**To:** design team
**Subject:** kick-off, forearm prosthetic gripper arm

Our client is a non-profit workshop that fits people who have lost a hand below the elbow. It wants an electric three-fingered gripper arm that it can build and repair itself: 100 a year. Half carry the hand in line with the forearm. The other half are for long stumps and carry it beside the stump.

**Use**
- Holds 0.5 kg. Any one fingertip survives 5 N.
- Grips a 35 mm handle with at least 10 N in total, and keeps hold when the wearer relaxes.
- Opens over a 90 mm jar. Full travel takes at most 2 s.
- The other hand sets the wrist: at least 80° of bend, and at least 90° of turn each way. Both settings hold under the rated load.
- The wearer works it with the remaining forearm muscle. Sweat must not upset the control.

**Size and mass**
- At most 400 g per arm, battery included.
- The closed hand is at most 220 mm long and 85 mm across at any setting of the turn, plugs and knobs included.

**Power**
- 24 hours on a charge, with 800 grips and 4 hours of holding.
- It takes the workshop's rechargeable 9 V-size block: 48.5 × 26.5 × 17.5 mm over the terminals, or up to 2 mm less each way. The wearer changes it with one hand and no tools.

**Fit and surroundings**
- Reference forearms, over a thin sleeve where the socket grips: 69 × 79 mm (in line) and 65 × 76 mm (beside).
- Anything soft against the arm comes off for washing.
- Indoor use with dust and sweat; never under water.

**Cost**
- Aim for €400 an arm in parts and shop time. There is no budget for large tooling.

Processes and suppliers are open.

---

## What the hand has to survive

The hard case is not the 0.5 kg in a full grip but 5 N on a single fingertip. The load acts about 93 mm from the finger's root, so the root sees 5 × 93 = 465 N mm. The other numbers that shape the hand are 2 s of travel, 10 N on a handle, 220 mm of length and 400 g.

## One motor, and where the battery goes

| Choice | Option | At the brief's limits | Result |
|---|---|---|---|
| Drive | one 34 g actuator per finger | 330 + 2 × 34 = 398 g before housings and leads; three of the dearest bought part | loses |
| | one actuator, three coupled fingers | 330 g | chosen |
| Battery | behind the actuator | 198 + 48.5 = 247 mm long | loses |
| | beside it, on edge | 87 mm across | loses |
| | beside it, flat | 78 mm across | chosen |
| Finger rails | 12° slope | 27.5 mm at 12 mm/s = 2.3 s | too slow |
| | 30° slope | about 7 N on the handle | too weak |
| | 17° slope | 1.7 s, about 12 N | chosen |
| Control | skin electrodes | contact changes with sweat | loses |
| | pad that senses the muscle's bulge | sealed, needs no skin contact | chosen |

The actuator is a bought linear servo: 30 mm stroke, 12 mm/s, 23 N rated and 42 N peak. Its gearing locks to 22 N without power, which helps to keep the grip when the wearer relaxes.

## Turning a push into a grip

A three-armed hub sits on the rod. Each inner link hangs on the hub by a 1.6 mm pin. A second pin, 7.5 mm further out, runs in two straight rails in the finger cylinder. As the hub moves forward, the rails swing the links from 20° to 65°. That takes 17.7 mm of rod, and the rails leave up to 2.7 mm more for a pinch.

- **Opening:** at 65° the fingertips stand about 75 mm from the axis, and the pads clear a 45 mm radius from 14 mm ahead of the knuckle. At 45° only the extreme tips would clear the jar.
- **Grip:** on a 35 mm handle the rod moves 25 mm per radian of link. With a quarter lost to friction, 42/3 × 25 × 0.75 = 263 N mm per finger. At the far end of the flat pad, 67 mm out, that is 3.9 N each, or 12 N together.
- **Fingertip load:** on an open finger the rail force has a 5 mm lever, so the guide pin carries 465/5 = 93 N. It bears on 2.2 mm at each end: 93/(2 × 2.2 × 4) = 5 MPa.
- **Holding:** with the hand closed and empty, 5 N on one tip loads the rod with 465/25.6 = 18 N, under the 22 N lock. With the hand fully open, the cylinder's shoulder takes an outward push. An inward one loads the rod with 465/17.2 = 27 N, and it can give way. In a grip the knuckle springs add about 21 N, so there the powered actuator must hold.

One hub moves all three fingers alike, so the knuckles must adapt to the object. Each has a torsion spring of 11.5 N mm per degree and 30° of yield. A 5 N tip load turns it by at most 5 × 49.5/11.5 = 22°.

## Turning the head while the rod cannot turn

The cylinder's grooved neck is trapped by a rib between the two body halves and turns 100° each way. The hub swivels on a brass sleeve, since the rod can't follow. The sleeve's 15.7 mm flange runs in the cylinder's 16 mm bore. It takes the fingers' side load off the rod and meets a shoulder at full opening.

An acetal wedge clicks into notches every 20°. Its spring gives 5.1 N/mm × 4 mm = 20 N. I estimate 0.5 to 0.9 N m of hold. The rated load 50 mm off the axis asks 4.9 × 0.05 = 0.25 N m.

## A wrist that holds by friction

Two ears of the socket clamp the hand through soft rubber washers. At 60 N each, 2 × 60 × 12 mm × 0.83 friction gives 1.2 N m. Hand and load ask up to 0.8 N m. A keyed bush keeps the turning ear from working the screw loose, and stands clear of its floor so that the screw can take up wear. Lugs stop the bend at 0 and 90°.

## Two sockets, one hand

The in-line frame is a tapered tube with two struts and two paddles that clamp the forearm's bones. The offset frame has two shells joined on one side, and curved struts that set the wrist hinge 92 mm off the cuff's axis. Every trim line is rounded 0.8 mm. A fabric supporter closes round the arm with hook and loop. Patches hold it to the frame, so it comes off for washing; the smallest shears at an estimated 40 N against 29 N asked.

## Pieces and processes

At 50 frames of each kind and 100 hands, printing needs no tooling. Only the silicone needs moulds.

| Pieces | Material | Process, and what it asks |
|---|---|---|
| Frames | ABS | printed with struts lying, so layers run along them; skin side smoothed |
| Body halves, cylinder, hub, links, door | ABS | printed; pin holes drilled or reamed |
| Finger caps, nose | silicone | pressed; keys and lugs hold them |
| Hub sleeve, knuckle spacer | brass C360 | turned |
| Wrist bush | aluminium 6061-T6 | turned, flats milled |
| Guide pin; roll detent | acetal | turned; cut from sheet |
| Root and eye pins | stainless steel 304 | cut from drawn wire |
| Knuckle spring | stainless spring steel 301 | coiled, stress-relieved |
| Battery contacts | spring steel | cut, folded, nickel-plated |
| Washers, wrist discs | EPDM rubber | cut from sheet |
| Supporter, sensor pocket | fabric | cut flat, sewn |
| Sensor and controller boards | FR4 | etched, parts soldered on |

Bought: actuator, battery, microcontroller module, switches, jack and plugs, screws, nuts, inserts, O-ring, dowel, and hook-and-loop tape.

## Power and wires

Always awake, the electronics would draw 23 mA at rest, and a battery that has lost a tenth of its charge would fall about 40 mAh short of the day. So the microcontroller sleeps between sensor readings at rest, which saves half of its 14 mA, though the hand may answer the muscle a little later. That leaves 16 mA at rest and 30 mA in a grip: 20 h × 16 + 4 h × 30 = 440 mAh. Driving back what jolts loosen takes about 50 mAh more. Of 800 mAh, 310 remain. The controller holds 50 of them back for a last grip, and 260 are enough for 1,560 grips at 0.6 A s each.

Six wires lie in two clips below the body's parting. None enters the fingers. The sensor's ribbon loops free over the wrist: 216 mm where the fully bent offset arm takes 187, and 175 where the in-line arm takes 154.

## Building and opening it up

1. Join each finger with its guide pin, spring, spacer, screw and nut; pin the three to the hub.
2. Lay detent, jack, actuator with cylinder, contacts, switch and board in the lower half. Plug in the leads.
3. Close the upper half with three M3 screws into inserts.
4. Feed the fingers into the greased rails and screw the hub to the rod. Push on nose and caps.
5. Fit battery and door, then hang the hand between the ears.
6. Sew the supporter with the sensor in its pocket, fit it and plug in.

For service, the nose pulls off to reach the hub screw.

## Check against the brief

- **Volume, both carrying positions:** met; one hand fits both frames.
- **0.5 kg:** to be tested. On the handle it needs friction of 4.9/12 = 0.41, or 4.9/9.7 = 0.51 with a warm motor and a flat battery. I rate it for fingers round the load, not for a tip pinch.
- **5 N on a fingertip:** to be tested. Pin bearing is low, and I estimate 17 MPa in the rail's corner, where the print bears 35. A harder push, which straightens the knuckle of an open finger, brings 29 MPa.
- **10 N on the handle:** 12 N calculated at peak force, but missed with a warm winding and a flat battery. They cut the stall current from 0.45 to 0.37 A, which leaves about 11.8 × 0.37/0.45 = 9.7 N at the pad's far end. The rails must be made a little flatter, at some cost in travel time, or the actuator stronger; then the grip is to be tested.
- **Keeps hold:** to be tested. The springs push the rod with about 21 N against a 22 N lock, and more when jolted. The actuator's supply therefore stays on in a grip and drives back any slip. If the battery runs flat in a grip, nothing drives the rod back and the load can drop. So with 50 mAh left the controller refuses new grips, and in a grip it warns the wearer by three short pulls on the rod every minute, which can only tighten the hold. Under constant jolts the hand draws 30 + 120 mA, so the wearer has 50/150 h = 20 minutes to set the load down. The controller judges the charge by the battery's voltage, through two resistors on its board. Which voltage leaves 50 mAh, and whether the wearer notices the pulls, is to be tested by letting a new and a worn battery run down in a jolted grip.
- **90 mm jar:** met from 14 mm ahead of the knuckles to the tips; between the knuckles themselves only about 75 mm fits.
- **2 s:** 1.7 s at 12 mm/s, but the rod slows against the springs at the end of a pinch; to be tested.
- **Wrist:** ranges met, 90° and 100° each way; holding torques to be tested.
- **Muscle control, sweat:** the sensor's lead notch is sealed; to be tested.
- **400 g:** met at 330 g for the in-line arm; the offset arm is estimated the same and must be weighed.
- **220 × 85 mm:** met, 198 × 78 mm at the widest turn, or 80 mm measured over the case's corner.
- **24 hours, 800 grips:** met by the charge sum with a new battery; not yet shown with one that has lost a tenth of its charge. The day takes 440 + 50 + 133 for the grips = 623 mAh. Of the worn battery's 720 mAh, 97 are left, and the 50 held back for a last grip fit into that, but the 47 left over rest on estimated currents. What the sleep really saves is to be tested over a full day.
- **Battery:** size met; block lengths from 46.5 to 48.5 mm make contact. A thumb latch opens the door, but the one-handed change is to be tested. The wrist must be bent first, because a strut covers the latch.
- **Reference forearms:** met; where they grip, the frames are 69 × 79 mm and 65 × 76 mm inside. Comfort is to be tested.
- **Washing:** met for the fabric, which peels off the frame. The sensor slips out of its pocket; working its plug through the lead's slit is to be tested.
- **Dust:** O-ring at the neck, but no gasket in the body; to be tested.
- **€400:** not costed. One actuator, printed parts and stock hardware serve it, but parts and shop hours must be priced before release.

One more point is open: nothing preloads the finger roots, so I expect about 4.5 mm of free play at a fingertip. The guide pins and the sleeve's flange need closer fits, or the roots a light spring.

design.py (build123d, millimetres) builds the pieces and their assembly, and ends with product, the parts list, where each made piece names the folder of its shop programs. Its other words: bodies: what moves as one, the first standing still; joins: how the copies of a body hold; joints: a tree, each at 0 in the pose drawn; stops: copies that meet at the end of a range; loops: pins that close a linkage; followers: pushed along until they touch; springs: their two ends; cables: drawn only; order: each copy with the way it comes from, and how far; show: about six seconds of the product at work; stands: false if it is held, hung or bolted down; bends: pressed aside as the other moves; yearly: how many are made in a year; spec: the ratings, loads, sizes and flows of such a product; drives: what moves each axis; tools: tool points with their payload. Part 1 of 3:

FILE: design.py
"""A three-fingered electric forearm prosthesis: one arm on the offset cuff, one on the standard socket.

Hand: X along the rod toward the fingertips, Y toward the battery case, Z along the wrist hinge; zero on the body's front face.
Socket: zero on the wrist hinge, X toward the elbow. Finger links: zero on their pivot, X along them, Y outward.
"""
import math
from functools import cache
from itertools import pairwise

from build123d import *


FIT = 0.2  # room round what lies in a printed pocket
PRESS = 0.05  # interference on the diameter of a pin in a reamed print

# ---- Body
WALL = 1.6
BARREL_R, BARREL_END_R = 18, 16
BARREL_TAPER_X, BARREL_END_X = -80, -90
COLLAR_R = 20.5  # also half the case's height
COLLAR_REAR_X = (-25, -36)  # the slanted rear edge, at the collar's outside and at the case
CASE_IN_Y, CASE_OUT_Y = 16.5, 46.5
CASE_REAR_X = (-75, -70)  # at the barrel and at the outer face
CASE_NOSE_R, CASE_CORNER_R, CASE_EDGE_R = 21, 4, 3
CASE_FRONT_SLOPE = 4
CASE_ROOM_Y = 18.1
CASE_ROOM_Z = 18.7
BULKHEAD_X = (-15.2, -13.5)
CRADLE_RIBS_X = (-20, -46, -58)
CRADLE_END_X = -60
BARREL_SCREWS = [(-35, -12.6), (-66, -12.6), (-5, 20.6)]  # M3 from below, into heat-set inserts; the last beside the neck's seat
BARREL_SCREW_SEAT_Z, SCREW_BOSS_R = -6, 4.2
DOWEL_AT, DOWEL_D, DOWEL_L = (-7.7, -17.6), 2, 8  # with the eye pin at the tail, it locates the halves on each other
M3_CLEAR, M3_HEAD_ROOM, M3_INSERT_D, M3_INSERT_L = 3.4, 6, 4, 6
WIRE_D, WIRE_PITCH = 0.8, 0.95  # 0.13 mm2, for 1 A
WIRE_Y, WIRE_FLOOR_Z, WIRE_CLIPS_X = 13.8, -7, (-54, -32)  # six wires lie one on the other in two clips, below the parting
WIRE_GATE_X = -22  # from here to the bulkhead they cross from barrel to case
PLUG_X, PLUG_D = -38, 6.4  # the flush round plug on the barrel

# ---- Wrist
WRIST = (-24, 25)
WRIST_TRAVEL = 90
BOSS_R, BOSS_TOP_Z = 17.5, 22.8
RECESS_R, RECESS_Z = 14, 20.6
# 50 Shore A. The wrist screws are set to 0.4 of squeeze: 60 N on each washer, and the pair holds 1.2 N m, where hand and rated load ask 0.5 to 0.8
FRICTION_D, FRICTION_BORE, FRICTION_T, FRICTION_STRETCH = 26, 22, 3, 0.4
EAR_R, EAR_IN_Z, EAR_OUT_Z, EAR_LEAD_IN = 18, 23.2, 32, 0.8
STOP_LUG_R, STOP_LUG_Z, STOP_LUG_HALF = 14.3, 21, 25  # on each ear, in a gap of the boss's ring
BUSH_D, BUSH_BORE, BUSH_FLANGE_D, BUSH_FLANGE_T = 7, 4.2, 10, 1
BUSH_FOOT_Z, BUSH_TOP_Z, BUSH_TAKE_UP = 21, 28.5, 0.4  # the foot stands clear of its pilot's floor, so the screw can take up wear
BUSH_FLATS, BUSH_FLATS_L = 6, 2.3
WRIST_SCREW_L, WRIST_NUT_Z, M4_NUT_AF, M4_CLEAR, M4_HEAD_H = 14, 19.4, 7, 4.5, 2.2
NUT_COVER_D, NUT_COVER_T, NUT_COVER_Z = 10, 0.5, 13.6
DISC_D, DISC_SQUEEZE, DISC_T, DISC_NOTCH = 10.4, 0.4, 1.5, 1.8

# ---- Actuator, a miniature linear servo of 30 stroke, of which the controller uses 20
EYE_X, EYE_D, EYE_R, EYE_T = -83.5, 4.25, 4.5, 8
MOTOR_X, MOTOR_STEP_X = (-79, -42), -50
MOTOR_HALF, MOTOR_BULGE_Y = 7.5, 10.5
TUBE_W, TUBE_END_X = 12, -7
ROD_D, ROD_L = 9, 42
EYE_PIN_D, EYE_PIN_L, EYE_PIN_CHAMFER = 4.2, 16, 0.4

# ---- Finger head
HEAD_R, HEAD_X = 19, (0.3, 22)
ROLL_TRAVEL = 100  # each way
NECK_R, NECK_END_X, NECK_BORE_R, NECK_FLOOR_X = 16.1, -13.2, 10, -6.6
SEAT_R = 16.45  # the body's bore round the neck
RIB_X, RIB_R = (-9.4, -6), 14.7  # the body's rib, in the neck's groove
TOOTH_R, TOOTH_HALF = 12.3, 25  # the roll stop on the lower half's rib
ORING_X, ORING_BORE, ORING_CORD, ORING_GROOVE_W = -2.8, 29, 2, 2.6
ORING_GROOVE_R = 14.7  # 70 Shore A, greased and squeezed by an eighth: it centres the neck and keeps dust out
# Roll detent: its spring presses with 20 N, and 26 on a crest. It holds 0.5 to 0.9 N m, where the rated load 50 off the axis asks 0.25
ROLL_STEP, NOTCH_DEPTH = 20, 1.2  # square V notches in the neck's end
DETENT_T, DETENT_TIP_W, DETENT_NOSE, DETENT_HEAD = 8, 0.3, (5.5, 3), (4, 10)  # nose and head: length, width
DETENT_TRAVEL, DETENT_TAKE_UP = 1.5, 0.4  # back to its stop, and forward as it wears
DETENT_SPRING_D, DETENT_SPRING_WIRE, DETENT_SPRING_COILS, DETENT_SPRING_L, DETENT_SPRING_FREE = 8, 1, 5, 11, 15
FINGER_ANGLES = (0, 120, 240)
SLOT_W, SLOT_DEEP_R, SLOT_MOUTH_X = 10, 9.2, 11.5
HUB_WAY_R = 6  # the front bore, through which the hub goes in
RAIL_SLOPE, RAIL_W, RAIL_SPAN, RAIL_SPARE, RAIL_CORNER_R = 17, 4.2, 17.4, 0.6, 1.5  # RAIL_SPARE: behind the pinching guide pin
LUG_R, LUG_HALF, LUG_L, LUG_FLOOR_X = (9.5, 17), (1.8, 5.5), 5, 15  # the nose's three lugs, in pockets of the cylinder
LUG_SQUEEZE = 0.3  # on each side
NOSE_END_X, NOSE_END_R, NOSE_LAND = 28, 12.5, 1.2
NOSE_DISH_R, NOSE_DISH_DEPTH, NOSE_RELIEF, NOSE_RELIEF_W = 11.5, 2.5, 1.6, 16
NOSE_HOLE_R, NOSE_HOLE_D = 9.5, 3
NOSE_NOTCH_R = (8.2, 9.3)  # under a pinching finger, at the rear and at the front

# ---- Hub and fingers
ROOT_X, ROOT_R = -0.5, 6.2  # joint 1, closed
LINK_PINCH, LINK_CLOSED, LINK_OPEN = 14, 20, 65  # the inner link's angle to the rod; under 20 the tips have met and the springs wind
PINCH_YIELD = 13  # of the knuckles, when the empty fingers are drawn in to LINK_PINCH
PINCH_STALL = 0.7  # at this share of that way the springs balance the actuator's peak force
HUB_HALF, HUB_ARM_T, HUB_CORNER_R, HUB_PLAY = 2.5, 4, 5.5, 0.05
SLEEVE_D, SLEEVE_BORE, SLEEVE_FLANGE_D, SLEEVE_FLANGE_T = 4.6, 3.2, 15.7, 1.2
ROOT_PIN_D, ROOT_PIN_L, ROOT_PIN_CHAMFER = 1.6, 9.4, 0.2
GUIDE_AT, GUIDE_D, GUIDE_L, GUIDE_CHAMFER = 7.5, 4, 17.1, 1.3  # the chamfers clear the rails' round corners
LINK_W, CROTCH_X, SHANK_X, SHANK_HALF, SHANK_STRAIGHT_X = 9.6, 3.2, 7, 3.6, 25.7
FORK_GAP = HUB_ARM_T + 0.7  # wide, since one cheek is printed on support
KNUCKLE = (45.7, -2)  # joint 2 on the inner link
KNUCKLE_R, KNUCKLE_BEND, KNUCKLE_YIELD = 8.3, 29.5, 30
KNUCKLE_SCREW_D, KNUCKLE_SCREW_L, KNUCKLE_HEAD, KNUCKLE_NUT = 2.6, 14, (4.5, 1.3), (5, 1.6)
SPACER_D, SPACER_BORE, SPACER_CHAMFER = 3.6, 2.7, 0.15
TOOTH_L, TOOTH_Y = 10.8, (1.8, 4.8)  # the knuckle's stop
# Torsion spring: 11.5 N mm a degree. Gripping winds it up, to 1110 MPa at the stop in wire of 1700. Its preload first takes up the legs' play in their pockets
SPRING_WIRE, SPRING_R, SPRING_PITCH, SPRING_ROOT_LEG, SPRING_LEG, SPRING_WRAP, SPRING_PRELOAD = 1.6, 6, 1.7, 14, 21, 720, 8
SPRING_START_Z, SPRING_ARBOR_R = -1.1, 4.6
CAP_T, CAP_R, CAP_FACET, CAP_TIP_R = 0.9, 9.5, 1.8, 2.5
CAP_STRETCH, CAP_KEY_H = 0.15, 0.7  # the link stands so much beyond the cap's hollow; the cap's keys reach so far into its window
KEY_WINDOW = ((14, 25), (-3.6, 6.6))
CAP_BREAK_X, CAP_BACK_TIP, CAP_PAD_TIP = 26, (54.5, 3.5), (59.5, -7.4)
CAP_W, CAP_TIP_W, CAP_MOUTH_X = 17.2, 13.4, -2.5

# ---- Battery, boards and switches
BATTERY_L, BATTERY_W, BATTERY_T, TERMINAL_H, TERMINAL_PITCH = 45.3, 26.5, 17.5, 3.2, 12.7  # the largest 9 V block, IEC 6LR61; the smallest is 2 less each way
BAY_T, BAY_HALF, BAY_LEAD_IN = 18, 13.6, 0.6
BATTERY_REAR_X, BATTERY_Y, BATTERY_STOP_X = -69.5, CASE_ROOM_Y + BAY_T / 2, -23.8
DOOR_HALF, TOE_X, TOE_Y, TOE_H = 14.5, -70.9, (21, 31), 1.6
LATCH_W, LATCH_T, LATCH_END_X, LATCH_CATCH, LATCH_BARB = 7, 1.2, -57.5, (-54.4, -17.6), 0.8  # the catch: x and z of the ledge's crest
LATCH_STOP_X, LATCH_STOP_GAP, LATCH_STOP_T = (-63.5, -60.5), 0.8, 2.5  # a bridge behind the latch's ribs takes the thumb's push once the barb is free
HOLDER_X, HOLDER_Y, HOLDER_HALF = (-19.4, -16.4), (21, 35.9), 12.5
CONTACT_T, CONTACT_SLOT, CONTACT_X, CONTACT_BEND_R = 0.2, 0.45, -17.9, 0.8
CONTACT_BASE_W, CONTACT_LEAF_W, CONTACT_Y, CONTACT_BASE_L = 9, 6, (19.6, 35.8), 6
CONTACT_HOLE_AT, CONTACT_HOLE_D = 2, 1.2
CONTACT_FOLD, CONTACT_LEAF_L, CONTACT_TIP_BEND, CONTACT_TIP_L = 172, 8, 33, 1.2
# Without the battery the fold stands so much more open. Both legs flex, 1.4 N a mm: 0.9 for the shortest cell, 2.9 for the longest, 3.3 and 1020 MPa at the stop.
CONTACT_FREE = -21
BOARD_X, BOARD_Y, BOARD_HALF, BOARD_T, BOARD_GRIP, LIP_Z = (-68, -17), 37, 15, 0.8, 1, 8.9
MODULE_X, MODULE_L, MODULE_W, MODULE_LIFT, MODULE_ROWS, PIN_PITCH = -42, 33, 18, 2.5, 15.24, 2.54  # Arduino Pro Mini, by the middle of its pin rows
HEADER_BAR, HEADER_PIN, HEADER_FOOT_L, HEADER_PIN_END = (2.4, 1.5), 0.64, 2.4, 1  # low surface-mount headers; their pins are cropped to 1 over the module
TACT_X, TACT_H, TACT_BODY_H, TACT_PLUNGER_D, TACT_TRAVEL = -63.4, 4.3, 3.5, 3.5, 0.25
BUTTON_D, BUTTON_FLANGE_D, BUTTON_PLAY, BUTTON_PROUD = 5, 7, 0.5, 0.7
SWITCH_X, SWITCH_Y, SWITCH_BODY, SWITCH_EARS, SWITCH_KNOB, SWITCH_TRAVEL = -36, 45.6, (8.6, 3, 3.7), 14, 2, 2  # its face is let into the wall
SOCKET_X, SOCKET_L, SOCKET_H, SOCKET_PITCH, PLUG_OUT, PLUG_GRIP = -17.8, 4.1, 4.25, 1.25, 2, 0.02  # JST GH
SOCKETS = {"battery": (2, 9.3), "actuator": (3, -8.7), "sensor": (4, 0.7)}  # ways, height
JACK_Y, JACK_BODY, JACK_NOSE_D, JACK_D = -11, (13, 6, 5), 5, 3.5
PLUG_BODY_D, PLUG_BODY_L, PLUG_TAIL_L = 6.5, 7.5, 15
PLUG_GROOVES_AT, PLUG_GROOVE_W, PLUG_GROOVE_R = (7, 9, 11, 13), 0.8, 1.9  # between the ribs of its strain relief

# ---- Muscle-bulge sensor
SENSOR_W, SENSOR_H, SENSOR_WALL, SENSOR_LIFT = 18, 3.6, 1, 1
SPONGE_T, SPONGE_WINDOW, PLATE_T = 2, 10, 0.8
POCKET_T, POCKET_FLAP_W, POCKET_BEND_R, POCKET_SLOPE, POCKET_TILT, POCKET_SIDE, POCKET_HEM = 1, 16, 1.5, 50, 24, 4.3, 4.5
POCKET_RAMP_SLOPE, POCKET_RAMP_L, POCKET_SLIT_AT, LEAD_NOTCH_W = 35, 10.4, 3.5, 4.4

# ---- Sockets. Rows are elliptic sections (x, centre y, half width, half height); outlines are (x, degrees round from +Y toward +Z)
EAR_DOME = 30
FRAME_NOSE = [(x, 0, math.sqrt(EAR_DOME**2 - x * x), EAR_OUT_Z * math.sqrt(1 - (x / EAR_DOME) ** 2)) for x in (-20, -15, -10, -5, 0)]
FRAME_OUT = FRAME_NOSE + [(8, 0, 30, 32), (20, 0, 29.5, 32), (39, 0.5, 29, 32), (68, 1, 28.7, 31.8), (107, 1.5, 30, 33), (146, 1, 33, 37), (187, 0, 36.5, 41.4), (208, -1, 37.9, 42.3), (231, -2.1, 39.3, 43.2)]
FRAME_IN = [(-25, 0, 25, 19), (5, 0, 25, 21), (34, 0.5, 25.5, 26.5), (68, 1, 26.3, 29.2), (107, 1.5, 28, 31), (146, 1, 31, 35), (187, 0, 34.6, 39.5), (208, -1, 36.1, 40.5), (236, -2.3, 37.8, 41.6)]
FRAME_THROAT = [(-30, EAR_IN_Z), (25, EAR_IN_Z), (54, 21.2), (72, 11)]  # room for the hand between the struts
RIM_R, TRIM_DEPTH = 0.8, 14  # every trim line is round on both sides, and so all but a half round
EAR_END = [(10, 55), (0, 55), (-9, 59), (-15.5, 71), (-EAR_R, 90), (-15.5, 109), (-9, 121), (0, 125), (10, 125)]
CASE_WINDOW = [(22, 125), (46, 128), (68, 135), (82, 144), (93, 157), (96, 172), (90, 188), (77, 202), (65, 217), (53, 229), (36, 233), (22, 234)]
BARREL_WINDOW = [(25, -55), (55, -54), (79, -49), (102, -38), (115, -18), (116, 2), (104, 24), (79, 41), (50, 50), (25, 54)]
FRAME_PADDLE = [(226, 47), (226, 66), (224, 83), (217, 96), (204, 105), (187, 114), (178, 121), (171, 136), (178, 152), (187, 160), (204, 169), (217, 178), (224, 191), (226, 208)]  # with its slit, twisted 45 degrees
FRAME_FRONT_TRIM = [*BARREL_WINDOW, *EAR_END, *CASE_WINDOW, *[(x, a + 180) for x, a in EAR_END]]
FRAME_REAR_TRIM = [(x, a + turn) for turn in (0, 180) for x, a in FRAME_PADDLE]

CUFF_AT = (75, -92)
CUFF_OUT = [(-10, -2.5, 35.6, 28.3), (20, -1.6, 36.8, 31), (52, 1, 38.4, 33.6), (91, 4, 39.7, 36.9), (128, -0.5, 34.8, 39.3), (140, -0.8, 34.7, 39.8), (156, -0.7, 35.1, 40.5)]
CUFF_IN = [(-14, -2.6, 33.4, 25.8), (20, -1.6, 34.7, 28.9), (52, 1, 36.3, 31.5), (91, 4, 37.6, 34.8), (128, -0.5, 32.8, 37.3), (140, -0.8, 32.7, 37.8), (160, -0.7, 33.3, 38.7)]
CUFF_TRIM = [
    (152, -100), (151, -117), (146, -135), (132, -148), (100, -156), (70, -160), (45, -160), (24, -153), (7, -147), (-2, -142), (-7, -132), (-8, -118), (-8, -100), (-7, -82), (-4, -64), (1, -53),  # bottom shell
    (9, -48), (25, -44), (43, -37), (54, -28), (58, -13), (54, 5), (40, 19), (22, 23),  # front notch
    (12, 26), (7, 34), (8, 52), (8, 75), (8, 98), (7.5, 114), (11, 121), (23, 124), (41, 129), (61, 137), (82, 148), (103, 158), (122, 158), (140, 147), (149, 129), (152, 103), (151, 81),  # top shell
    (145, 65), (135, 57), (123, 45), (111, 35), (102, 23), (99, 2), (103, -20), (113, -42), (131, -58), (145, -66), (151, -82)]  # rear notch
# Struts: (x, y, heading, half width, drop) along their middle
UPPER_STRUT = [(0, 0, 0, EAR_R, 0), (17, -0.6, -6, 17.7, 0), (34, -4.5, -19, 17, 0), (50, -12, -28, 16.5, 0), (67, -22, -33, 16.3, 0), (83, -33, -37, 16, 0.3), (99, -45.5, -37, 16.2, 0.8), (115, -57.5, -36, 17.3, 1.6), (131, -69, -34, 19.5, 2.6), (147, -80, -34, 21.5, 3.8), (164, -91.5, -34, 23, 5.5)]
LOWER_STRUT = [(0, 0, -22, EAR_R, 0), (17, -7, -23, 17.7, 0), (34, -15.2, -28, 17, -0.4), (52, -26, -35, 17, -1.6), (70, -39, -41, 17, -3.2), (86, -54.5, -46, 17.3, -4.2), (99, -69, -50, 18, -3.4), (110, -83, -51, 18, 0.5), (120, -95, -51, 18, 8)]
STRUT_BLEND_R = (2.5, 1)  # where the upper and the lower strut run into the cuff
STRUT_SHOULDER_H, STRUT_RIB = 4.5, (0.42, 0.68)  # the rib's top and foot, as shares of the half width

# ---- Supporters: straight elliptic cones (the panels' inner face) between two rows, and the panels' edges on them
PANEL_T, LINER_T, TAPE_T, BINDING_W = 1.5, 1, 0.5, 6
FRAME_SLEEVE = [(175, 0.6, 37.2, 42.4), (310, -5.8, 44.1, 46.1)]
CUFF_SLEEVE = [(40, -1, 35, 38.3), (240, -0.5, 35.8, 43.3)]
# Each liner runs from inside the frame to its seam on a panel
FRAME_TOP_LINING = [(80, 2.9, 21.4, 26.5), (280, -7, 45.2, 46)]
FRAME_BOTTOM_LINING = [(80, 3.9, 22.4, 26.6), (280, -4, 41.5, 45.4)]
CUFF_TOP_LINING = [(15, -3.1, 24.9, 24.8), (210, 0.8, 36.4, 42.3)]
CUFF_BOTTOM_LINING = [(15, -2, 29.5, 25.4), (210, 0.1, 33.1, 42.1)]
FRAME_OUTSIDE, CUFF_OUTSIDE = ([(x, y, a + PANEL_T, b + PANEL_T) for x, y, a, b in rows] for rows in (FRAME_SLEEVE, CUFF_SLEEVE))
FRAME_SEAMS = [[(189, 110), (225, 101), (263, 94)], [(189, 236), (230, 236), (274, 236)], [(188, 284), (222, 282), (257, 280)], [(188, 348), (221, 354), (254, 360)]]
CUFF_SEAMS = [[(135, 57), (166, 74), (197, 91)], [(112, 166), (170, 172), (226, 178)], [(116, 215), (170, 218), (224, 220)], [(130, 300), (160, 300), (192, 300)]]
FABRIC = {  # cone, thickness, front edge, rear edge, and the seams or free edges between them
    "frame top panel": (FRAME_SLEEVE, PANEL_T, [(188, 50)], [(274, 20), (288, 45), (288, 63), (277, 80)], [(x, a - 360) for x, a in FRAME_SEAMS[3]], FRAME_SEAMS[0]),
    "frame wide strap": (FRAME_SLEEVE, PANEL_T, [(188, 139), (188, 170), (189, 200)], [(254, 114), (248, 142), (255, 164), (266, 178), (279, 185), (291, 190), (297, 202), (294, 216), (283, 229)], FRAME_SEAMS[0], FRAME_SEAMS[1]),
    "frame bottom panel": (FRAME_SLEEVE, PANEL_T, [(188, 260)], [(268, 252), (263, 267)], FRAME_SEAMS[1], FRAME_SEAMS[2]),
    "frame narrow strap": (FRAME_SLEEVE, PANEL_T, [(188, 315)], [(247, 300), (244, 320), (247, 342)], FRAME_SEAMS[2], FRAME_SEAMS[3]),
    "frame top liner": (FRAME_TOP_LINING, LINER_T, [(99, 78), (89, 92), (86, 111), (89, 130), (98, 140)], [(268, 35), (270, 55), (266, 72)], [(116, 62), (165, 25), (213, 10), (256, 14)], [(113, 140), (165, 112), (213, 92), (258, 84)]),
    "frame bottom liner": (FRAME_BOTTOM_LINING, LINER_T, [(99, 258), (89, 272), (86, 291), (89, 310), (98, 320)], [(268, 205), (269, 225), (265, 248)], [(113, 232), (155, 186), (213, 182), (260, 186)], [(113, 320), (165, 296), (213, 274), (256, 266)]),
    "cuff top panel": (CUFF_SLEEVE, PANEL_T, [(128, 89), (121, 112), (116, 135)], [(208, 104), (217, 119), (225, 141), (228, 161)], CUFF_SEAMS[0], CUFF_SEAMS[1]),
    "cuff flap strap": (CUFF_SLEEVE, PANEL_T, [(104, 180), (92, 180), (78, 170), (62, 166), (52, 174), (52, 187), (62, 194), (80, 197), (100, 200), (112, 206)], [(221, 192), (221, 206)], CUFF_SEAMS[1], CUFF_SEAMS[2]),
    "cuff bottom panel": (CUFF_SLEEVE, PANEL_T, [(120, 245), (125, 275)], [(226, 240), (220, 262), (207, 284)], CUFF_SEAMS[2], CUFF_SEAMS[3]),
    "cuff wide strap": (CUFF_SLEEVE, PANEL_T, [(118, -35), (113, 0), (116, 32), (127, 46)], [(186, -30), (185, 5), (183, 38), (192, 64)], [(x, a - 360) for x, a in CUFF_SEAMS[3]], CUFF_SEAMS[0]),
    "cuff top liner": (CUFF_TOP_LINING, LINER_T, [(38, 62), (29, 85), (34, 108)], [(205, 106), (207, 124), (204, 143)], [(55, 50), (100, 52), (150, 62), (196, 92)], [(50, 122), (100, 143), (150, 153), (198, 156)]),
    "cuff bottom liner": (CUFF_BOTTOM_LINING, LINER_T, [(38, 186), (32, 198), (26, 217), (24, 235), (30, 265), (37, 291)], [(203, 225), (204, 250), (202, 275)], [(47, 180), (90, 184), (150, 196), (198, 204)], [(47, 309), (100, 308), (150, 302), (194, 294)]),
}


def binding(cone_rows, name):
    """The tape along a panel's rear edge."""
    *_, rear, first, second = FABRIC[name]
    ends = [[(x - BINDING_W, a - (a - before) * BINDING_W / (x - x_before)), (x, a)] for (x_before, before), (x, a) in (first[-2:], second[-2:])]
    return cone_rows, TAPE_T, [(x - BINDING_W, a) for x, a in rear], rear, *ends


FABRIC |= {f"{kind} {edge} binding": binding(rows, f"{kind} {name}") for kind, rows in (("frame", FRAME_OUTSIDE), ("cuff", CUFF_OUTSIDE)) for edge, name in (("top", "top panel"), ("strap", "wide strap"))}
# Closures: cone, from and to along it, and the degrees round it of the hook tabs and of the loop tape. The front tab draws the band round the paddles
FRAME_FASTENER, CUFF_FASTENER = (FRAME_OUTSIDE, (194, 255), (222, 260), (238, 278)), (CUFF_OUTSIDE, (125, 200), (204, 246), (222, 266))
TAB_W = 25
# Hook-and-loop patches fix the supporter to both paddles, and let it come off for washing: from and to along the cone, and degrees round it
# The smallest has 4.9 cm2 and shears at 40 N; hand and rated load ask 29 of it
FRAME_PATCHES = {"top": ((194, 217), (15, 80)), "bottom": ((194, 217), (240, 274))}
CUFF_PATCHES = {"top": ((130, 147), (88, 130)), "bottom": ((128, 147), (236, 283))}
FRAME_SENSOR, CUFF_SENSOR = (223, 137), (152, 0)

HANDS = [Pos(-2.5, -2.5, 34) * Rot(Z=-91) * Rot(Y=5.5), Pos(-117.5, 184.5, 33.9) * Rot(Z=-80) * Rot(Y=-3.7) * Rot(X=5.7)]
WRIST_SET = (16, 59)

BASE = (Align.CENTER, Align.CENTER, Align.MIN)
CAP_HALF = CAP_W / 2 - CAP_T + CAP_STRETCH  # half the outer link's width
SLEEVE_L = 2 * (HUB_HALF + HUB_PLAY)
ROD_END_X = ROOT_X - SLEEVE_L / 2 - SLEEVE_FLANGE_T
BAY_Y = (CASE_ROOM_Y, CASE_ROOM_Y + BAY_T)
CASE_WALL_Y = CASE_OUT_Y - WALL
JACK_X = BARREL_END_X + WALL + FIT / 2
DETENT_X, DETENT_Z = NECK_END_X + NOTCH_DEPTH - DETENT_TIP_W / 2, -(TUBE_W + DETENT_T) / 2 - FIT  # its tip, seated in a notch
DETENT_BACK_X = DETENT_X - DETENT_NOSE[0] - DETENT_HEAD[0]
DETENT_SEAT_X = DETENT_BACK_X - DETENT_SPRING_L


def sin(a):
    return math.sin(math.radians(a))


def cos(a):
    return math.cos(math.radians(a))


def polar(r, a):
    return r * cos(a), r * sin(a)


def rod_travel(link_angle):
    """How far the rod stands out from the closed hand when the rails have swung the inner links to that angle."""
    return round(GUIDE_AT * ((sin(link_angle) - sin(LINK_CLOSED)) * cos(RAIL_SLOPE) / sin(RAIL_SLOPE) + cos(LINK_CLOSED) - cos(link_angle)), 1)


GUIDE_CLOSED = (ROOT_X + GUIDE_AT * cos(LINK_CLOSED), ROOT_R + GUIDE_AT * sin(LINK_CLOSED))
PINCH, STROKE = rod_travel(LINK_PINCH), rod_travel(LINK_OPEN)
OPEN_STOP_X = ROD_END_X + SLEEVE_FLANGE_T + STROKE  # the cylinder's shoulder, which the sleeve's flange meets
ON_KNUCKLE = Pos(*KNUCKLE) * Rot(Z=-KNUCKLE_BEND)  # the outer link on the inner one


# ---------------------------------------------------------------- shared shapes
def block(x, y, z):
    """A box between two values of each axis."""
    return Solid.make_box(*(abs(b - a) for a, b in (x, y, z)), Plane((min(x), min(y), min(z))))


def post(at, r, z):
    """A cylinder along Z, between two heights."""
    return Solid.make_cylinder(r, abs(z[1] - z[0]), Plane((*at, min(z))))


def shaft(r, x, at=(0, 0)):
    """A cylinder along X."""
    return Solid.make_cylinder(r, abs(x[1] - x[0]), Plane((min(x), *at), z_dir=(1, 0, 0)))


def sector(r, angles, z):
    """A part of a ring about Z."""
    with BuildPart() as part:
        with BuildSketch(Plane.XZ.rotated((0, 0, angles[0]))):
            Polygon((r[0], min(z)), (r[1], min(z)), (r[1], max(z)), (r[0], max(z)), align=None)
        revolve(axis=Axis.Z, revolution_arc=angles[1] - angles[0])
    return part.part


def hexagon(at, across, z):
    with BuildPart() as part:
        with BuildSketch(Plane((*at, min(z)))):
            RegularPolygon(across / 2, 6, major_radius=False, rotation=30)
        extrude(amount=abs(z[1] - z[0]))
    return part.part


def cone(rows, grow=0.0):
    """A smooth solid through elliptic sections."""
    rings = []
    for x, y, a, b in rows:
        ring = Edge.make_circle(1, Plane((0, 0, 0), x_dir=(0, -1, 0), z_dir=(1, 0, 0)))
        rings.append(Wire([ring.transform_geometry(Matrix([[1, 0, 0, x], [0, a + grow, 0, y], [0, 0, b + grow, 0]]))]))
    return Solid.make_loft(rings)


def fan(edges, near=4, far=60):
    """All that lies behind an outline drawn round the X axis; its sides are radial, so it cuts a tube's wall square."""
    angles = [a for edge in edges for _, a in edge]
    facing = (min(angles) + max(angles)) / 2
    curves = [Edge.make_spline([Vector(x, a) for x, a in edge]) for edge in edges]
    spots = [[curve @ (k / (3 * len(edge))) for k in range(3 * len(edge) + 1)] for curve, edge in zip(curves, edges)]
    wires = [Wire([Edge.make_spline([Vector(p.X, d, d * math.tan(math.radians(p.Y - facing))) for p in row], parameters=list(range(len(row)))) for row in spots]) for d in (near, far)]
    sides = [Face.make_surface_from_curves(a, b) for a, b in zip(wires[0].edges(), wires[1].edges())]
    return Solid(Shell([*sides, *map(Face, wires)])).fix().rotate(Axis.X, facing)


def skin_of(rows):
    return cone(rows).faces().sort_by(SortBy.AREA)[-1]


def trimmed(tube, rows, outline, laps):
    """A tube, cut square to its wall along a closed line that laps it so often, with both edges of the cut rounded."""
    points, skin, count = [Vector(x, a + 360 * laps * k) for k in range(3) for x, a in outline], skin_of(rows), 128
    line = Edge.make_spline([*points, points[0] + Vector(0, 3 * 360 * laps)])  # its middle third closes smoothly
    rays = [Axis((p.X, 0, 0), (0, *polar(1, p.Y))) for p in (line @ ((1 + k / count) / 3) for k in range(count))]
    spots = [max((point for point, _ in skin.find_intersection_points(ray)), key=ray.direction.dot) for ray in rays]
    rails = []
    for out in (-TRIM_DEPTH, 1):  # the cut's inner and outer edge, each in short lengths
        row = [spot + ray.direction * out for spot, ray in zip(spots, rays)]
        rail = Edge.make_spline(row, periodic=True, parameters=list(range(count + 1)))
        rails.append([rail.trim(*ends) for ends in pairwise([0, *row[8::8], 1])])
    wall = Shell([Face.make_surface_from_curves(*pair) for pair in zip(*rails)])
    kept = max(tube.split(wall, Keep.ALL), key=lambda piece: piece.volume)
    across = lambda e: abs((e % 0.5).dot(Vector(0, (e @ 0.5).Y, (e @ 0.5).Z).normalized())) > 0.99
    return kept.fillet(RIM_R, [e for e in kept.edges() if not across(e) and wall.distance_to(e @ 0.5) < 0.01])


def on_cone(rows, x, angle):
    """A place on a straight cone: X toward the elbow, Z inward."""
    def spot(x, angle):
        y, a, b = (p + (q - p) * (x - rows[0][0]) / (rows[1][0] - rows[0][0]) for p, q in zip(rows[0][1:], rows[1][1:]))
        r = 1 / math.hypot(cos(angle) / a, sin(angle) / b)
        return Vector(x, y + r * cos(angle), r * sin(angle))
    along, around = spot(x + 1, angle) - spot(x - 1, angle), spot(x, angle + 1) - spot(x, angle - 1)
    return Plane(spot(x, angle), x_dir=along, z_dir=along.cross(around)).location


# ---------------------------------------------------------------- body
def case_plan(inset, inner_y):
    """The battery case seen along the wrist hinge; the outside runs on round the barrel as the collar."""
    r = CASE_NOSE_R - inset
    centre = Vector(-(CASE_NOSE_R + (CASE_OUT_Y - CASE_NOSE_R - HEAD_R) * sin(CASE_FRONT_SLOPE)) / cos(CASE_FRONT_SLOPE), CASE_OUT_Y - CASE_NOSE_R)
    nose = [centre + Vector(*polar(r, a)) for a in (CASE_FRONT_SLOPE, 45, 90)]
    corner = (CASE_REAR_X[1] + inset, CASE_OUT_Y - inset)
    collar = [(COLLAR_REAR_X[1], inner_y), (COLLAR_REAR_X[0], -COLLAR_R - 1), (0, -COLLAR_R - 1), (0, HEAD_R)] if not inset else [(-inset, inner_y)]
    with BuildSketch() as plan:
        with BuildLine():
            ThreePointArc(*nose)
            Polyline(nose[2], corner, (CASE_REAR_X[0] + inset, inner_y), *collar, nose[0])
        make_face()
        fillet(plan.vertices().sort_by_distance(corner)[0], CASE_CORNER_R - inset)
        if not inset:
            fillet(plan.vertices().sort_by_distance((0, HEAD_R))[0], 60)
    return plan.sketch


def barrel(inset, front_x):
    with BuildPart() as part:
        with BuildSketch() as profile:
            Polygon((front_x, 0), (front_x, BARREL_R - inset), (BARREL_TAPER_X, BARREL_R - inset), (BARREL_END_X + inset, BARREL_END_R - inset * 0.8), (BARREL_END_X + inset, 0), align=None)
            if not inset:
                fillet(profile.vertices().sort_by_distance((BARREL_END_X, BARREL_END_R))[0], 1.2)
        revolve(axis=Axis.X)
    return part.part


@cache
def body_skin():
    with BuildPart() as skin:
        extrude(case_plan(0, CASE_IN_Y), COLLAR_R, both=True, dir=(0, 0, 1))
        with BuildSketch(Plane.YZ):
            Circle(COLLAR_R)
            Rectangle(2 * CASE_OUT_Y, 2 * COLLAR_R, align=(Align.MIN, Align.CENTER))
        extrude(amount=BARREL_END_X, mode=Mode.INTERSECT)
        fillet([e for e in skin.edges() if abs(abs(e.center().Z) - COLLAR_R) < 0.01 and (e.center().Y > CASE_IN_Y + 1 or e.center().X > -0.1)], CASE_EDGE_R)
        add(barrel(0, -10))
    return skin.part


def actuator_plan(grow):
    with BuildSketch() as plan:
        Polygon((MOTOR_X[0], -MOTOR_HALF), (MOTOR_X[1], -MOTOR_HALF), (MOTOR_X[1], MOTOR_HALF), (MOTOR_STEP_X, MOTOR_HALF), (MOTOR_STEP_X, MOTOR_BULGE_Y), (MOTOR_X[0], MOTOR_BULGE_Y), align=None)
        if grow:
            offset(amount=grow, kind=Kind.INTERSECTION)
    return plan.sketch


def both_sides(x, y, z):
    return [block(x, y, z), block(x, y, (-z[0], -z[1]))]


@cache
def barrel_room():
    """The hollow of the barrel, round the actuator's cradle and the bosses."""
    tube, tall = TUBE_W / 2 + FIT, (-COLLAR_R, COLLAR_R)
    with BuildPart() as cradle:
        extrude(actuator_plan(FIT + WALL), BARREL_R, both=True)
        add(block((MOTOR_X[1], 0), (-tube - WALL, tube + WALL), tall))
        extrude(actuator_plan(FIT), BARREL_R, both=True, mode=Mode.SUBTRACT)
        add(block((MOTOR_X[1], 0), (-tube, tube), tall), mode=Mode.SUBTRACT)
        for x in CRADLE_RIBS_X:
            add(block((x - WALL / 2, x + WALL / 2), (-tube - 1 if x > MOTOR_X[1] else -MOTOR_HALF - 1, tube + 1 if x > MOTOR_X[1] else MOTOR_HALF + 1 if x > MOTOR_STEP_X else MOTOR_BULGE_Y + 1), tall))
        add(block((BARREL_END_X, CRADLE_END_X), tall, tall), mode=Mode.SUBTRACT)
    with BuildPart() as room:
        with BuildSketch(Plane.YZ.offset(BULKHEAD_X[0])):  # the collar is hollow too
            Circle(COLLAR_R - WALL)
            Rectangle(CASE_IN_Y, 2 * (COLLAR_R - WALL), align=(Align.MIN, Align.CENTER))
        extrude(amount=COLLAR_REAR_X[1])
        with BuildSketch():
            Polygon((0, -COLLAR_R), (0, CASE_IN_Y), (COLLAR_REAR_X[1] + 2, CASE_IN_Y), (COLLAR_REAR_X[0] + 2, -COLLAR_R), align=None)
        extrude(amount=COLLAR_R, both=True, mode=Mode.INTERSECT)
        add(barrel(WALL, BULKHEAD_X[0]))
        add(cradle.part, mode=Mode.SUBTRACT)
        for x, y in BARREL_SCREWS[:2]:
            add([post((x, y), SCREW_BOSS_R, tall), block((x - SCREW_BOSS_R, x + SCREW_BOSS_R), (-BARREL_R, y), tall)], mode=Mode.SUBTRACT)
        for x in WIRE_CLIPS_X:
            add(block((x - WALL / 2, x + WALL / 2), (WIRE_Y - 2, BARREL_R), (-BARREL_R, 0)), mode=Mode.SUBTRACT)
            add(block((x - WALL, x + WALL), (WIRE_Y - WIRE_PITCH / 2, WIRE_Y + WIRE_PITCH / 2), (WIRE_FLOOR_Z, 0)))
        add(block((BARREL_END_X, EYE_X + EYE_R - FIT), (-EYE_R, EYE_R), tall), mode=Mode.SUBTRACT)  # the eye's boss
        add(block((BARREL_END_X, JACK_X + JACK_BODY[0] + WALL), (-BARREL_R, -MOTOR_HALF - FIT), (-BARREL_R, 0)), mode=Mode.SUBTRACT)  # the jack's bed
        add(block((JACK_X + 3, JACK_X + JACK_BODY[0] - 0.8), (JACK_Y - 0.5, -MOTOR_HALF), (-9.5, 0)))  # its leads go down here, and under the motor
        add(block((BARREL_END_X, JACK_X + 2.5), (-BARREL_R, -MOTOR_HALF - FIT), tall), mode=Mode.SUBTRACT)
        add(post((PLUG_X, 0), PLUG_D / 2 + WALL, (BARREL_R - 6, BARREL_R)), mode=Mode.SUBTRACT)
        extrude(actuator_plan(FIT), MOTOR_HALF + FIT, both=True)
        add(block((MOTOR_X[1], BULKHEAD_X[1] + 1), (-tube, tube), (-tube, tube)))
        add(block((EYE_X - EYE_R - FIT, MOTOR_X[0]), (-EYE_R - FIT, EYE_R + FIT), (-EYE_T / 2 - FIT, EYE_T / 2 + FIT)))
    return room.part


def across_door(points, y):
    """An outline of (x, z) between two values of y."""
    with BuildPart() as part:
        with BuildSketch(Plane.XZ.offset(-y[1])):
            Polygon(*points, align=None)
        extrude(amount=y[1] - y[0], dir=(0, -1, 0))
    return part.part


DOORWAY_Y = (BAY_Y[0], BAY_Y[1] + BAY_LEAD_IN)
LATCH_Y = (BATTERY_Y - LATCH_W / 2, BATTERY_Y + LATCH_W / 2)
LATCH_NOTCH_Y = (LATCH_Y[0] - 0.3, LATCH_Y[1] + 0.3)


@cache
def case_room():
    """The hollow of the case, round the guides of battery, board, contact holder and switch."""
    guide, ribs_x, under_board = (BAY_HALF, COLLAR_R), (CASE_REAR_X[0], BOARD_X[1] + WALL), BOARD_Y - FIT / 2
    with BuildPart() as room:
        extrude(case_plan(WALL, CASE_ROOM_Y), CASE_ROOM_Z, both=True, dir=(0, 0, 1))
        fillet([e for e in room.edges() if abs(e.center().Z) > 1 and e.center().Y > CASE_ROOM_Y + 1], 1.4)
        add(both_sides((CASE_REAR_X[0], WRIST[0]), (CASE_IN_Y, CASE_ROOM_Y + 2.6), guide), mode=Mode.SUBTRACT)
        add(both_sides(ribs_x, (BAY_Y[1] - 2.6, under_board), guide), mode=Mode.SUBTRACT)
        add(both_sides(ribs_x, (BAY_Y[1], BOARD_Y + BOARD_T + 1.4), (BOARD_HALF - BOARD_GRIP, COLLAR_R)), mode=Mode.SUBTRACT)
        add(both_sides(ribs_x, (BAY_Y[1], under_board), (LIP_Z, COLLAR_R)), mode=Mode.SUBTRACT)  # keeps battery and contacts off the board
        add(both_sides((CASE_REAR_X[0], BOARD_X[0]), (BAY_Y[1], BOARD_Y + BOARD_T + 1.4), (LIP_Z, COLLAR_R)), mode=Mode.SUBTRACT)  # behind the bay's lead-in
        add(block((CASE_REAR_X[0], TOE_X - FIT / 2), BAY_Y, guide), mode=Mode.SUBTRACT)  # the lip over the door's toe
        add(block((LATCH_END_X, LATCH_CATCH[0]), BAY_Y, (-COLLAR_R, LATCH_CATCH[1])), mode=Mode.SUBTRACT)  # the latch's ledge
        add(both_sides((WRIST[0] - 6.5, HOLDER_X[1] + 1.4), (CASE_IN_Y, BAY_Y[1]), guide), mode=Mode.SUBTRACT)  # the wrist nut's pad
        add(both_sides((HOLDER_X[0] - 1.4, HOLDER_X[1] + 1.4), (HOLDER_Y[0] - 1.4, under_board), (HOLDER_HALF - 1.4, COLLAR_R)), mode=Mode.SUBTRACT)
        add(both_sides((BATTERY_STOP_X, HOLDER_X[0]), (BAY_Y[1] - 5.5, under_board), (HOLDER_HALF - 1.4, COLLAR_R)), mode=Mode.SUBTRACT)  # the battery's shoulder stops here
        x, y = BARREL_SCREWS[2]
        add([post((x, y), SCREW_BOSS_R, (-COLLAR_R, COLLAR_R)), block((x, 0), (CASE_IN_Y, y + SCREW_BOSS_R), (-COLLAR_R, COLLAR_R))], mode=Mode.SUBTRACT)
        for way in (-1, 1):  # the switch's ribs
            ends = (SWITCH_X + way * (SWITCH_BODY[0] / 2 + FIT), SWITCH_X + way * (SWITCH_EARS / 2 + 1.2))
            add(block(ends, (SWITCH_Y - 2, CASE_OUT_Y), (-COLLAR_R, SWITCH_BODY[2] / 2 + 1.2)), mode=Mode.SUBTRACT)
        add(block((SWITCH_X - SWITCH_EARS / 2 - FIT, SWITCH_X + SWITCH_EARS / 2 + FIT), (SWITCH_Y - 0.8, SWITCH_Y), (-SWITCH_BODY[2] / 2 - 0.1, SWITCH_BODY[2] / 2 + 0.1)))
        add(block((BOARD_X[0] - FIT, BOARD_X[1] + FIT), (under_board, BOARD_Y + BOARD_T + FIT / 2), (-BOARD_HALF - FIT, BOARD_HALF + FIT)))
        with BuildSketch(Plane.YZ.offset(BOARD_X[0] - FIT)):  # lead-ins on both lips of the board's slot
            over_board, outer_lip = BOARD_Y + BOARD_T + FIT / 2, BOARD_HALF - BOARD_GRIP
            Polygon((under_board - 0.5, 0), (over_board + 0.5, 0), (over_board + 0.5, outer_lip), (over_board, outer_lip + 0.5), (under_board, LIP_Z + 1.5), (under_board - 0.5, LIP_Z), align=None)
            mirror(about=Plane.XZ)
        extrude(amount=BOARD_X[1] - BOARD_X[0] + 2 * FIT)
        add(block((HOLDER_X[0] - FIT / 2, HOLDER_X[1] + FIT / 2), (HOLDER_Y[0] - FIT / 2, HOLDER_Y[1] + FIT / 2), (-HOLDER_HALF - FIT, HOLDER_HALF + FIT)))
        # The doorway, the bay's lead-in, and the latch's notch, whose end slopes as the door swings
        mouth_x = BATTERY_REAR_X + FIT
        add(block((BARREL_END_X, mouth_x), DOORWAY_Y, (-DOOR_HALF - FIT, DOOR_HALF + FIT)))
        for x, y, half in ((mouth_x, DOORWAY_Y[1], BAY_HALF + BAY_LEAD_IN), (mouth_x + 1, BAY_Y[1], BAY_HALF)):
            with BuildSketch(Plane.YZ.offset(x)):
                Polygon((BAY_Y[0], -half), (y, -half), (y, half), (BAY_Y[0], half), align=None)
        loft()
        add(across_door([(BARREL_END_X, -DOOR_HALF), (BARREL_END_X, -EAR_OUT_Z), (LATCH_END_X, -EAR_OUT_Z), (LATCH_END_X, 1 - COLLAR_R), (LATCH_CATCH[0] - 0.2, LATCH_CATCH[1]), (LATCH_CATCH[0] - 0.2, -DOOR_HALF)], LATCH_NOTCH_Y))
        stop_z = LATCH_T + LATCH_STOP_GAP - COLLAR_R
        add(block(LATCH_STOP_X, BAY_Y, (-COLLAR_R, stop_z + LATCH_STOP_T)), mode=Mode.SUBTRACT)  # the latch's stop, which bridges the notch
        add(block(LATCH_STOP_X, LATCH_NOTCH_Y, (-EAR_OUT_Z, stop_z)))
    return room.part


def keyed_foot(grow, z):
    """The wrist bush's foot, with its two flats."""
    with BuildPart() as part:
        with BuildSketch(Plane.XY.offset(min(z))):
            Circle(BUSH_D / 2 + grow)
            Rectangle(2 * BUSH_D, BUSH_FLATS + 2 * grow, mode=Mode.INTERSECT)
        extrude(amount=abs(z[1] - z[0]))
    return part.part


PIN_HOLES = [((EYE_X, 0), EYE_D, EYE_PIN_L / 2), (DOWEL_AT, DOWEL_D + 0.05, DOWEL_L / 2)]  # place, diameter and depth in each half

@cache
def body():
    """Both halves in one, before they are parted."""
    with BuildPart() as boss_recess:
        with BuildSketch(Plane.XZ):  # a ring groove for the friction washer, which is stretched over the spigot in its middle
            spigot_r = (FRICTION_BORE + FRICTION_STRETCH) / 2
            Polygon((spigot_r, RECESS_Z), (RECESS_R, RECESS_Z), (RECESS_R, EAR_IN_Z), (spigot_r - 0.8, EAR_IN_Z), (spigot_r, EAR_IN_Z - 0.8), align=None)
        revolve(axis=Axis.Z)
    with BuildPart() as part:
        add(body_skin())
        add(post(WRIST, BOSS_R, (COLLAR_R - 1, BOSS_TOP_Z)))
        add(post(WRIST, BOSS_R, (1 - COLLAR_R, -BOSS_TOP_Z)))
        add(barrel_room(), mode=Mode.SUBTRACT)
        add(case_room(), mode=Mode.SUBTRACT)
        with BuildSketch():  # the neck's seat, with its rib
            Polygon((0, 0), (0, SEAT_R + 0.4), (-0.4, SEAT_R), (RIB_X[1], SEAT_R), (RIB_X[1], RIB_R + 0.3), (RIB_X[1] - 0.3, RIB_R), (RIB_X[0] + 0.3, RIB_R), (RIB_X[0], RIB_R + 0.3), (RIB_X[0], SEAT_R), (BULKHEAD_X[1], SEAT_R), (BULKHEAD_X[1], 0), align=None)
        revolve(axis=Axis.X, mode=Mode.SUBTRACT)
        for side in (1, -1):  # wrist boss: washer's recess, gap for the stop lug, keyed pilot, nut trap and its cover's seat
            add(Pos(*WRIST) * Rot(X=90 - 90 * side) * boss_recess.part, mode=Mode.SUBTRACT)
            add(Pos(*WRIST) * sector((RECESS_R - FIT, BOSS_R + 1), (180 - WRIST_TRAVEL - STOP_LUG_HALF, 180 + STOP_LUG_HALF), (side * COLLAR_R, side * EAR_OUT_Z)), mode=Mode.SUBTRACT)
            add(Pos(*WRIST) * keyed_foot(FIT / 2, (side * (BUSH_FOOT_Z - BUSH_TAKE_UP), side * EAR_OUT_Z)), mode=Mode.SUBTRACT)
            add(post(WRIST, M4_CLEAR / 2, (side * WRIST_NUT_Z, side * EAR_OUT_Z)), mode=Mode.SUBTRACT)
            add(hexagon(WRIST, M4_NUT_AF + FIT, (side * WRIST_NUT_Z, side * NUT_COVER_Z)), mode=Mode.SUBTRACT)
            add(post(WRIST, NUT_COVER_D / 2 + FIT, (0, side * (NUT_COVER_Z + NUT_COVER_T))), mode=Mode.SUBTRACT)
        with BuildSketch():  # the leads' gate
            x = BULKHEAD_X[0]
            Polygon((WIRE_GATE_X, WIRE_Y), (x, WIRE_Y), (x, CASE_ROOM_Y - 2), (x + 2.5, CASE_ROOM_Y + 0.5), (WIRE_GATE_X, CASE_ROOM_Y + 0.5), align=None)
        extrude(amount=WIRE_FLOOR_Z, mode=Mode.SUBTRACT)
        for at, d, depth in PIN_HOLES:
            for way in (1, -1):  # each ends in the drill's point
                add([post(at, d / 2, (0, way * depth)), Solid.make_cone(d / 2, 0, 0.3 * d, Plane((*at, way * depth), z_dir=(0, 0, way)))], mode=Mode.SUBTRACT)
        with BuildSketch(Plane.YZ.offset(ORING_X)):  # the seat is eased at the parting, so that the halves don't nip the O-ring
            Polygon((SEAT_R - 0.3, -2), (SEAT_R + 0.3, 0), (SEAT_R - 0.3, 2), (0.3 - SEAT_R, 2), (-SEAT_R - 0.3, 0), (0.3 - SEAT_R, -2), align=None)
        extrude(amount=ORING_GROOVE_W / 2, both=True, mode=Mode.SUBTRACT)
        # Jack, switch and button lie in the parting
        add(block((JACK_X - FIT / 2, JACK_X + JACK_BODY[0] + FIT / 2), (JACK_Y - JACK_BODY[1] / 2 - FIT / 2, -MOTOR_HALF), (-JACK_BODY[2] / 2 - FIT / 2, JACK_BODY[2] / 2 + FIT / 2)), mode=Mode.SUBTRACT)
        add(shaft(JACK_NOSE_D / 2 + 0.05, (BARREL_END_X, JACK_X), (JACK_Y, 0)), mode=Mode.SUBTRACT)
        with BuildSketch(Plane.XZ.offset(-CASE_OUT_Y)):
            with Locations((SWITCH_X, 0)):
                Rectangle(SWITCH_KNOB + SWITCH_TRAVEL + 4 * FIT, SWITCH_KNOB + 2 * FIT)
            with Locations((TACT_X, 0)):
                Circle(BUTTON_D / 2 + FIT)
        extrude(amount=WALL + 0.1, mode=Mode.SUBTRACT)
    return part.part


@cache
def make_upper_body():
    with BuildPart() as part:
        add(body())
        split(bisect_by=Plane.XY, keep=Keep.TOP)
        for at in BARREL_SCREWS:
            add(post(at, M3_INSERT_D / 2, (0, M3_INSERT_L + 1.2)), mode=Mode.SUBTRACT)
        add(post((PLUG_X, 0), PLUG_D / 2, (BARREL_R - 7, BARREL_R + 1)), mode=Mode.SUBTRACT)
        add(Solid.make_cone(PLUG_D / 2, PLUG_D / 2 + 0.8, 0.8, Plane((PLUG_X, 0, BARREL_R - 0.6))), mode=Mode.SUBTRACT)
    return part.part


@cache
def make_lower_body():
    with BuildPart() as part:
        add(body())
        split(bisect_by=Plane.XY, keep=Keep.BOTTOM)
        for at in BARREL_SCREWS:
            add(post(at, M3_CLEAR / 2, (BARREL_SCREW_SEAT_Z, 0)), mode=Mode.SUBTRACT)
            add(post(at, M3_HEAD_ROOM / 2, (-EAR_OUT_Z, BARREL_SCREW_SEAT_Z)), mode=Mode.SUBTRACT)
        for x, y in BARREL_SCREWS[:2]:  # these wells open sideways, where they would leave a knife edge
            add(block((x - M3_HEAD_ROOM / 2, x + M3_HEAD_ROOM / 2), (-BARREL_R, y), (-BARREL_R, BARREL_SCREW_SEAT_Z - 2)), mode=Mode.SUBTRACT)
        add(Rot(Y=90) * sector((TOOTH_R, RIB_R + 0.2), (-TOOTH_HALF, TOOTH_HALF), (RIB_X[0] + 0.3, RIB_X[1] - 0.3)))  # roll stop
        # The roll detent's bed, between the cradle's walls; the actuator's tube is its lid. Its floor is printed on support, and gives more room
        half, floor_z = TUBE_W / 2 + FIT, DETENT_Z - DETENT_T / 2 - 2 * FIT
        add(block((DETENT_SEAT_X - 2, BULKHEAD_X[0]), (-half, half), (-COLLAR_R, -half)) & body_skin())
        shoulder_x = DETENT_X - DETENT_NOSE[0] + DETENT_TAKE_UP
        for x, width in (((shoulder_x, BULKHEAD_X[1]), DETENT_NOSE[1]), ((DETENT_BACK_X - DETENT_TRAVEL, shoulder_x), DETENT_HEAD[1]), ((DETENT_SEAT_X, DETENT_BACK_X), DETENT_SPRING_D)):
            add(block(x, (-width / 2 - FIT, width / 2 + FIT), (floor_z, 0)), mode=Mode.SUBTRACT)
    return part.part


@cache
def make_roll_detent():
    """A square wedge that clicks into the notches of the cylinder's neck; zero under its tip."""
    (nose_l, nose_w), (head_l, head_w) = DETENT_NOSE, DETENT_HEAD
    with BuildPart() as part:
        with BuildSketch():
            side = [(0, DETENT_TIP_W / 2), ((DETENT_TIP_W - nose_w) / 2, nose_w / 2), (-nose_l, nose_w / 2), (-nose_l, head_w / 2), (-nose_l - head_l, head_w / 2)]
            Polygon(*side, *[(x, -y) for x, y in side[::-1]], align=None)
        extrude(amount=DETENT_T)
    return part.part


@cache
def make_detent_spring():
    with BuildPart() as part:
        Cylinder(DETENT_SPRING_D / 2, DETENT_SPRING_L, align=BASE)
        Hole(DETENT_SPRING_D / 2 - DETENT_SPRING_WIRE)
    return part.part


@cache
def make_battery_door():
    """It hooks under the upper half by a toe, and latches square behind a ledge of the lower one.

    A thumb presses the ribbed latch in with about 5 N, and the contacts swing the door open.
    """
    inner, rear, (catch_x, catch_z), arm_z = BATTERY_REAR_X, CASE_REAR_X[0] - 1, LATCH_CATCH, LATCH_T - COLLAR_R
    end_x, barb_x, neck_z = LATCH_END_X - 0.3, catch_x + FIT / 2, catch_z + 0.25
    with BuildPart() as part:
        add(across_door([(rear, DOOR_HALF), (rear, -DOOR_HALF), (inner, 0.7 - DOOR_HALF), (inner, DOOR_HALF)], (DOORWAY_Y[0] + FIT, DOORWAY_Y[1] - FIT)))
        add(across_door([(rear, 0), (rear, -EAR_OUT_Z), (end_x, -EAR_OUT_Z), (end_x, arm_z - 0.1), (catch_x - 0.3, neck_z), (barb_x, neck_z), (barb_x, catch_z - LATCH_BARB), (barb_x + 0.8, catch_z - LATCH_BARB),
                         (barb_x + 1.7, neck_z + 0.7), (barb_x + 1.7, neck_z + 1.5), (catch_x - 0.6, neck_z + 1.5), (end_x - 2, arm_z), (inner + 0.8, arm_z), (inner, arm_z + 0.8), (inner, 0)], LATCH_Y))
        add(body_skin(), mode=Mode.INTERSECT)
        add(across_door([(TOE_X, 0), (inner, 0), (inner, DOOR_HALF + TOE_H), (TOE_X + 0.4, DOOR_HALF + TOE_H), (TOE_X, DOOR_HALF + TOE_H - 0.4)], TOE_Y))
        for x in (end_x - 1.2, end_x - 3.6):
            add(block((x - 0.6, x + 0.6), LATCH_Y, (-COLLAR_R - 0.3, -COLLAR_R)))
    return part.part


@cache
def make_contact_holder():
    with BuildPart() as part:
        add(block(HOLDER_X, HOLDER_Y, (-HOLDER_HALF, HOLDER_HALF)))
        chamfer(part.faces().filter_by(Axis.Z).edges(), 0.3)
        for z in (TERMINAL_PITCH / 2, -TERMINAL_PITCH / 2):  # a T-slot and a wire hole for each contact
            add(block((CONTACT_X - CONTACT_SLOT, CONTACT_X), (CONTACT_Y[1] - CONTACT_BASE_L, HOLDER_Y[1]), (z - CONTACT_BASE_W / 2 - 0.1, z + CONTACT_BASE_W / 2 + 0.1)), mode=Mode.SUBTRACT)
            add(block((HOLDER_X[0], CONTACT_X), HOLDER_Y, (z - CONTACT_LEAF_W / 2 - 0.4, z + CONTACT_LEAF_W / 2 + 0.4)), mode=Mode.SUBTRACT)
            add(shaft(1.25, HOLDER_X, (CONTACT_Y[1] - CONTACT_HOLE_AT, z)), mode=Mode.SUBTRACT)
    return part.part


def strip(start, heading, thickness, legs):
    """The edge of a bent strip whose right side leaves start: legs are (straight length, bend to the left, inner radius)."""
    here, sides = Vector(*start), ([], [])
    for length, bend, radius in legs:
        left, ahead = Vector(*polar(1, heading + 90)), Vector(*polar(length, heading))
        for edges, out in zip(sides, (0, thickness)):
            edges.append(Edge.make_line(here + left * out, here + ahead + left * out))
        here += ahead
        if bend:
            centre = here + left * (radius + thickness if bend > 0 else -radius)
            turned = lambda p, share: centre + (p - centre).rotate(Axis.Z, bend * share)
            for edges, out in zip(sides, (0, thickness)):
                edges.append(Edge.make_three_point_arc(*(turned(here + left * out, share) for share in (0, 0.5, 1))))
            here, heading = turned(here, 1), heading + bend
    return Face(Wire([*sides[0], *sides[1], Edge.make_line(sides[0][0] @ 0, sides[1][0] @ 0), Edge.make_line(sides[0][-1] @ 1, sides[1][-1] @ 1)]))


CONTACT_LEGS = [(CONTACT_Y[1] - CONTACT_Y[0], CONTACT_FOLD, CONTACT_BEND_R), (CONTACT_LEAF_L, CONTACT_TIP_BEND, CONTACT_BEND_R), (CONTACT_TIP_L, 0, 0)]


@cache
def make_battery_contact():
    """A hairpin, held by the wings at its start only. Its base lies along X on y = 0, with the solder hole between the wings."""
    with BuildPart() as part:
        extrude(strip((0, 0), 0, CONTACT_T, CONTACT_LEGS), CONTACT_LEAF_W / 2, both=True)
        add(block((0, CONTACT_BASE_L), (0, CONTACT_T), (-CONTACT_BASE_W / 2, CONTACT_BASE_W / 2)))
        with BuildSketch(Plane.XZ):
            with Locations((CONTACT_HOLE_AT, 0)):
                Circle(CONTACT_HOLE_D / 2)
        extrude(amount=-CONTACT_T, mode=Mode.SUBTRACT)
    return part.part
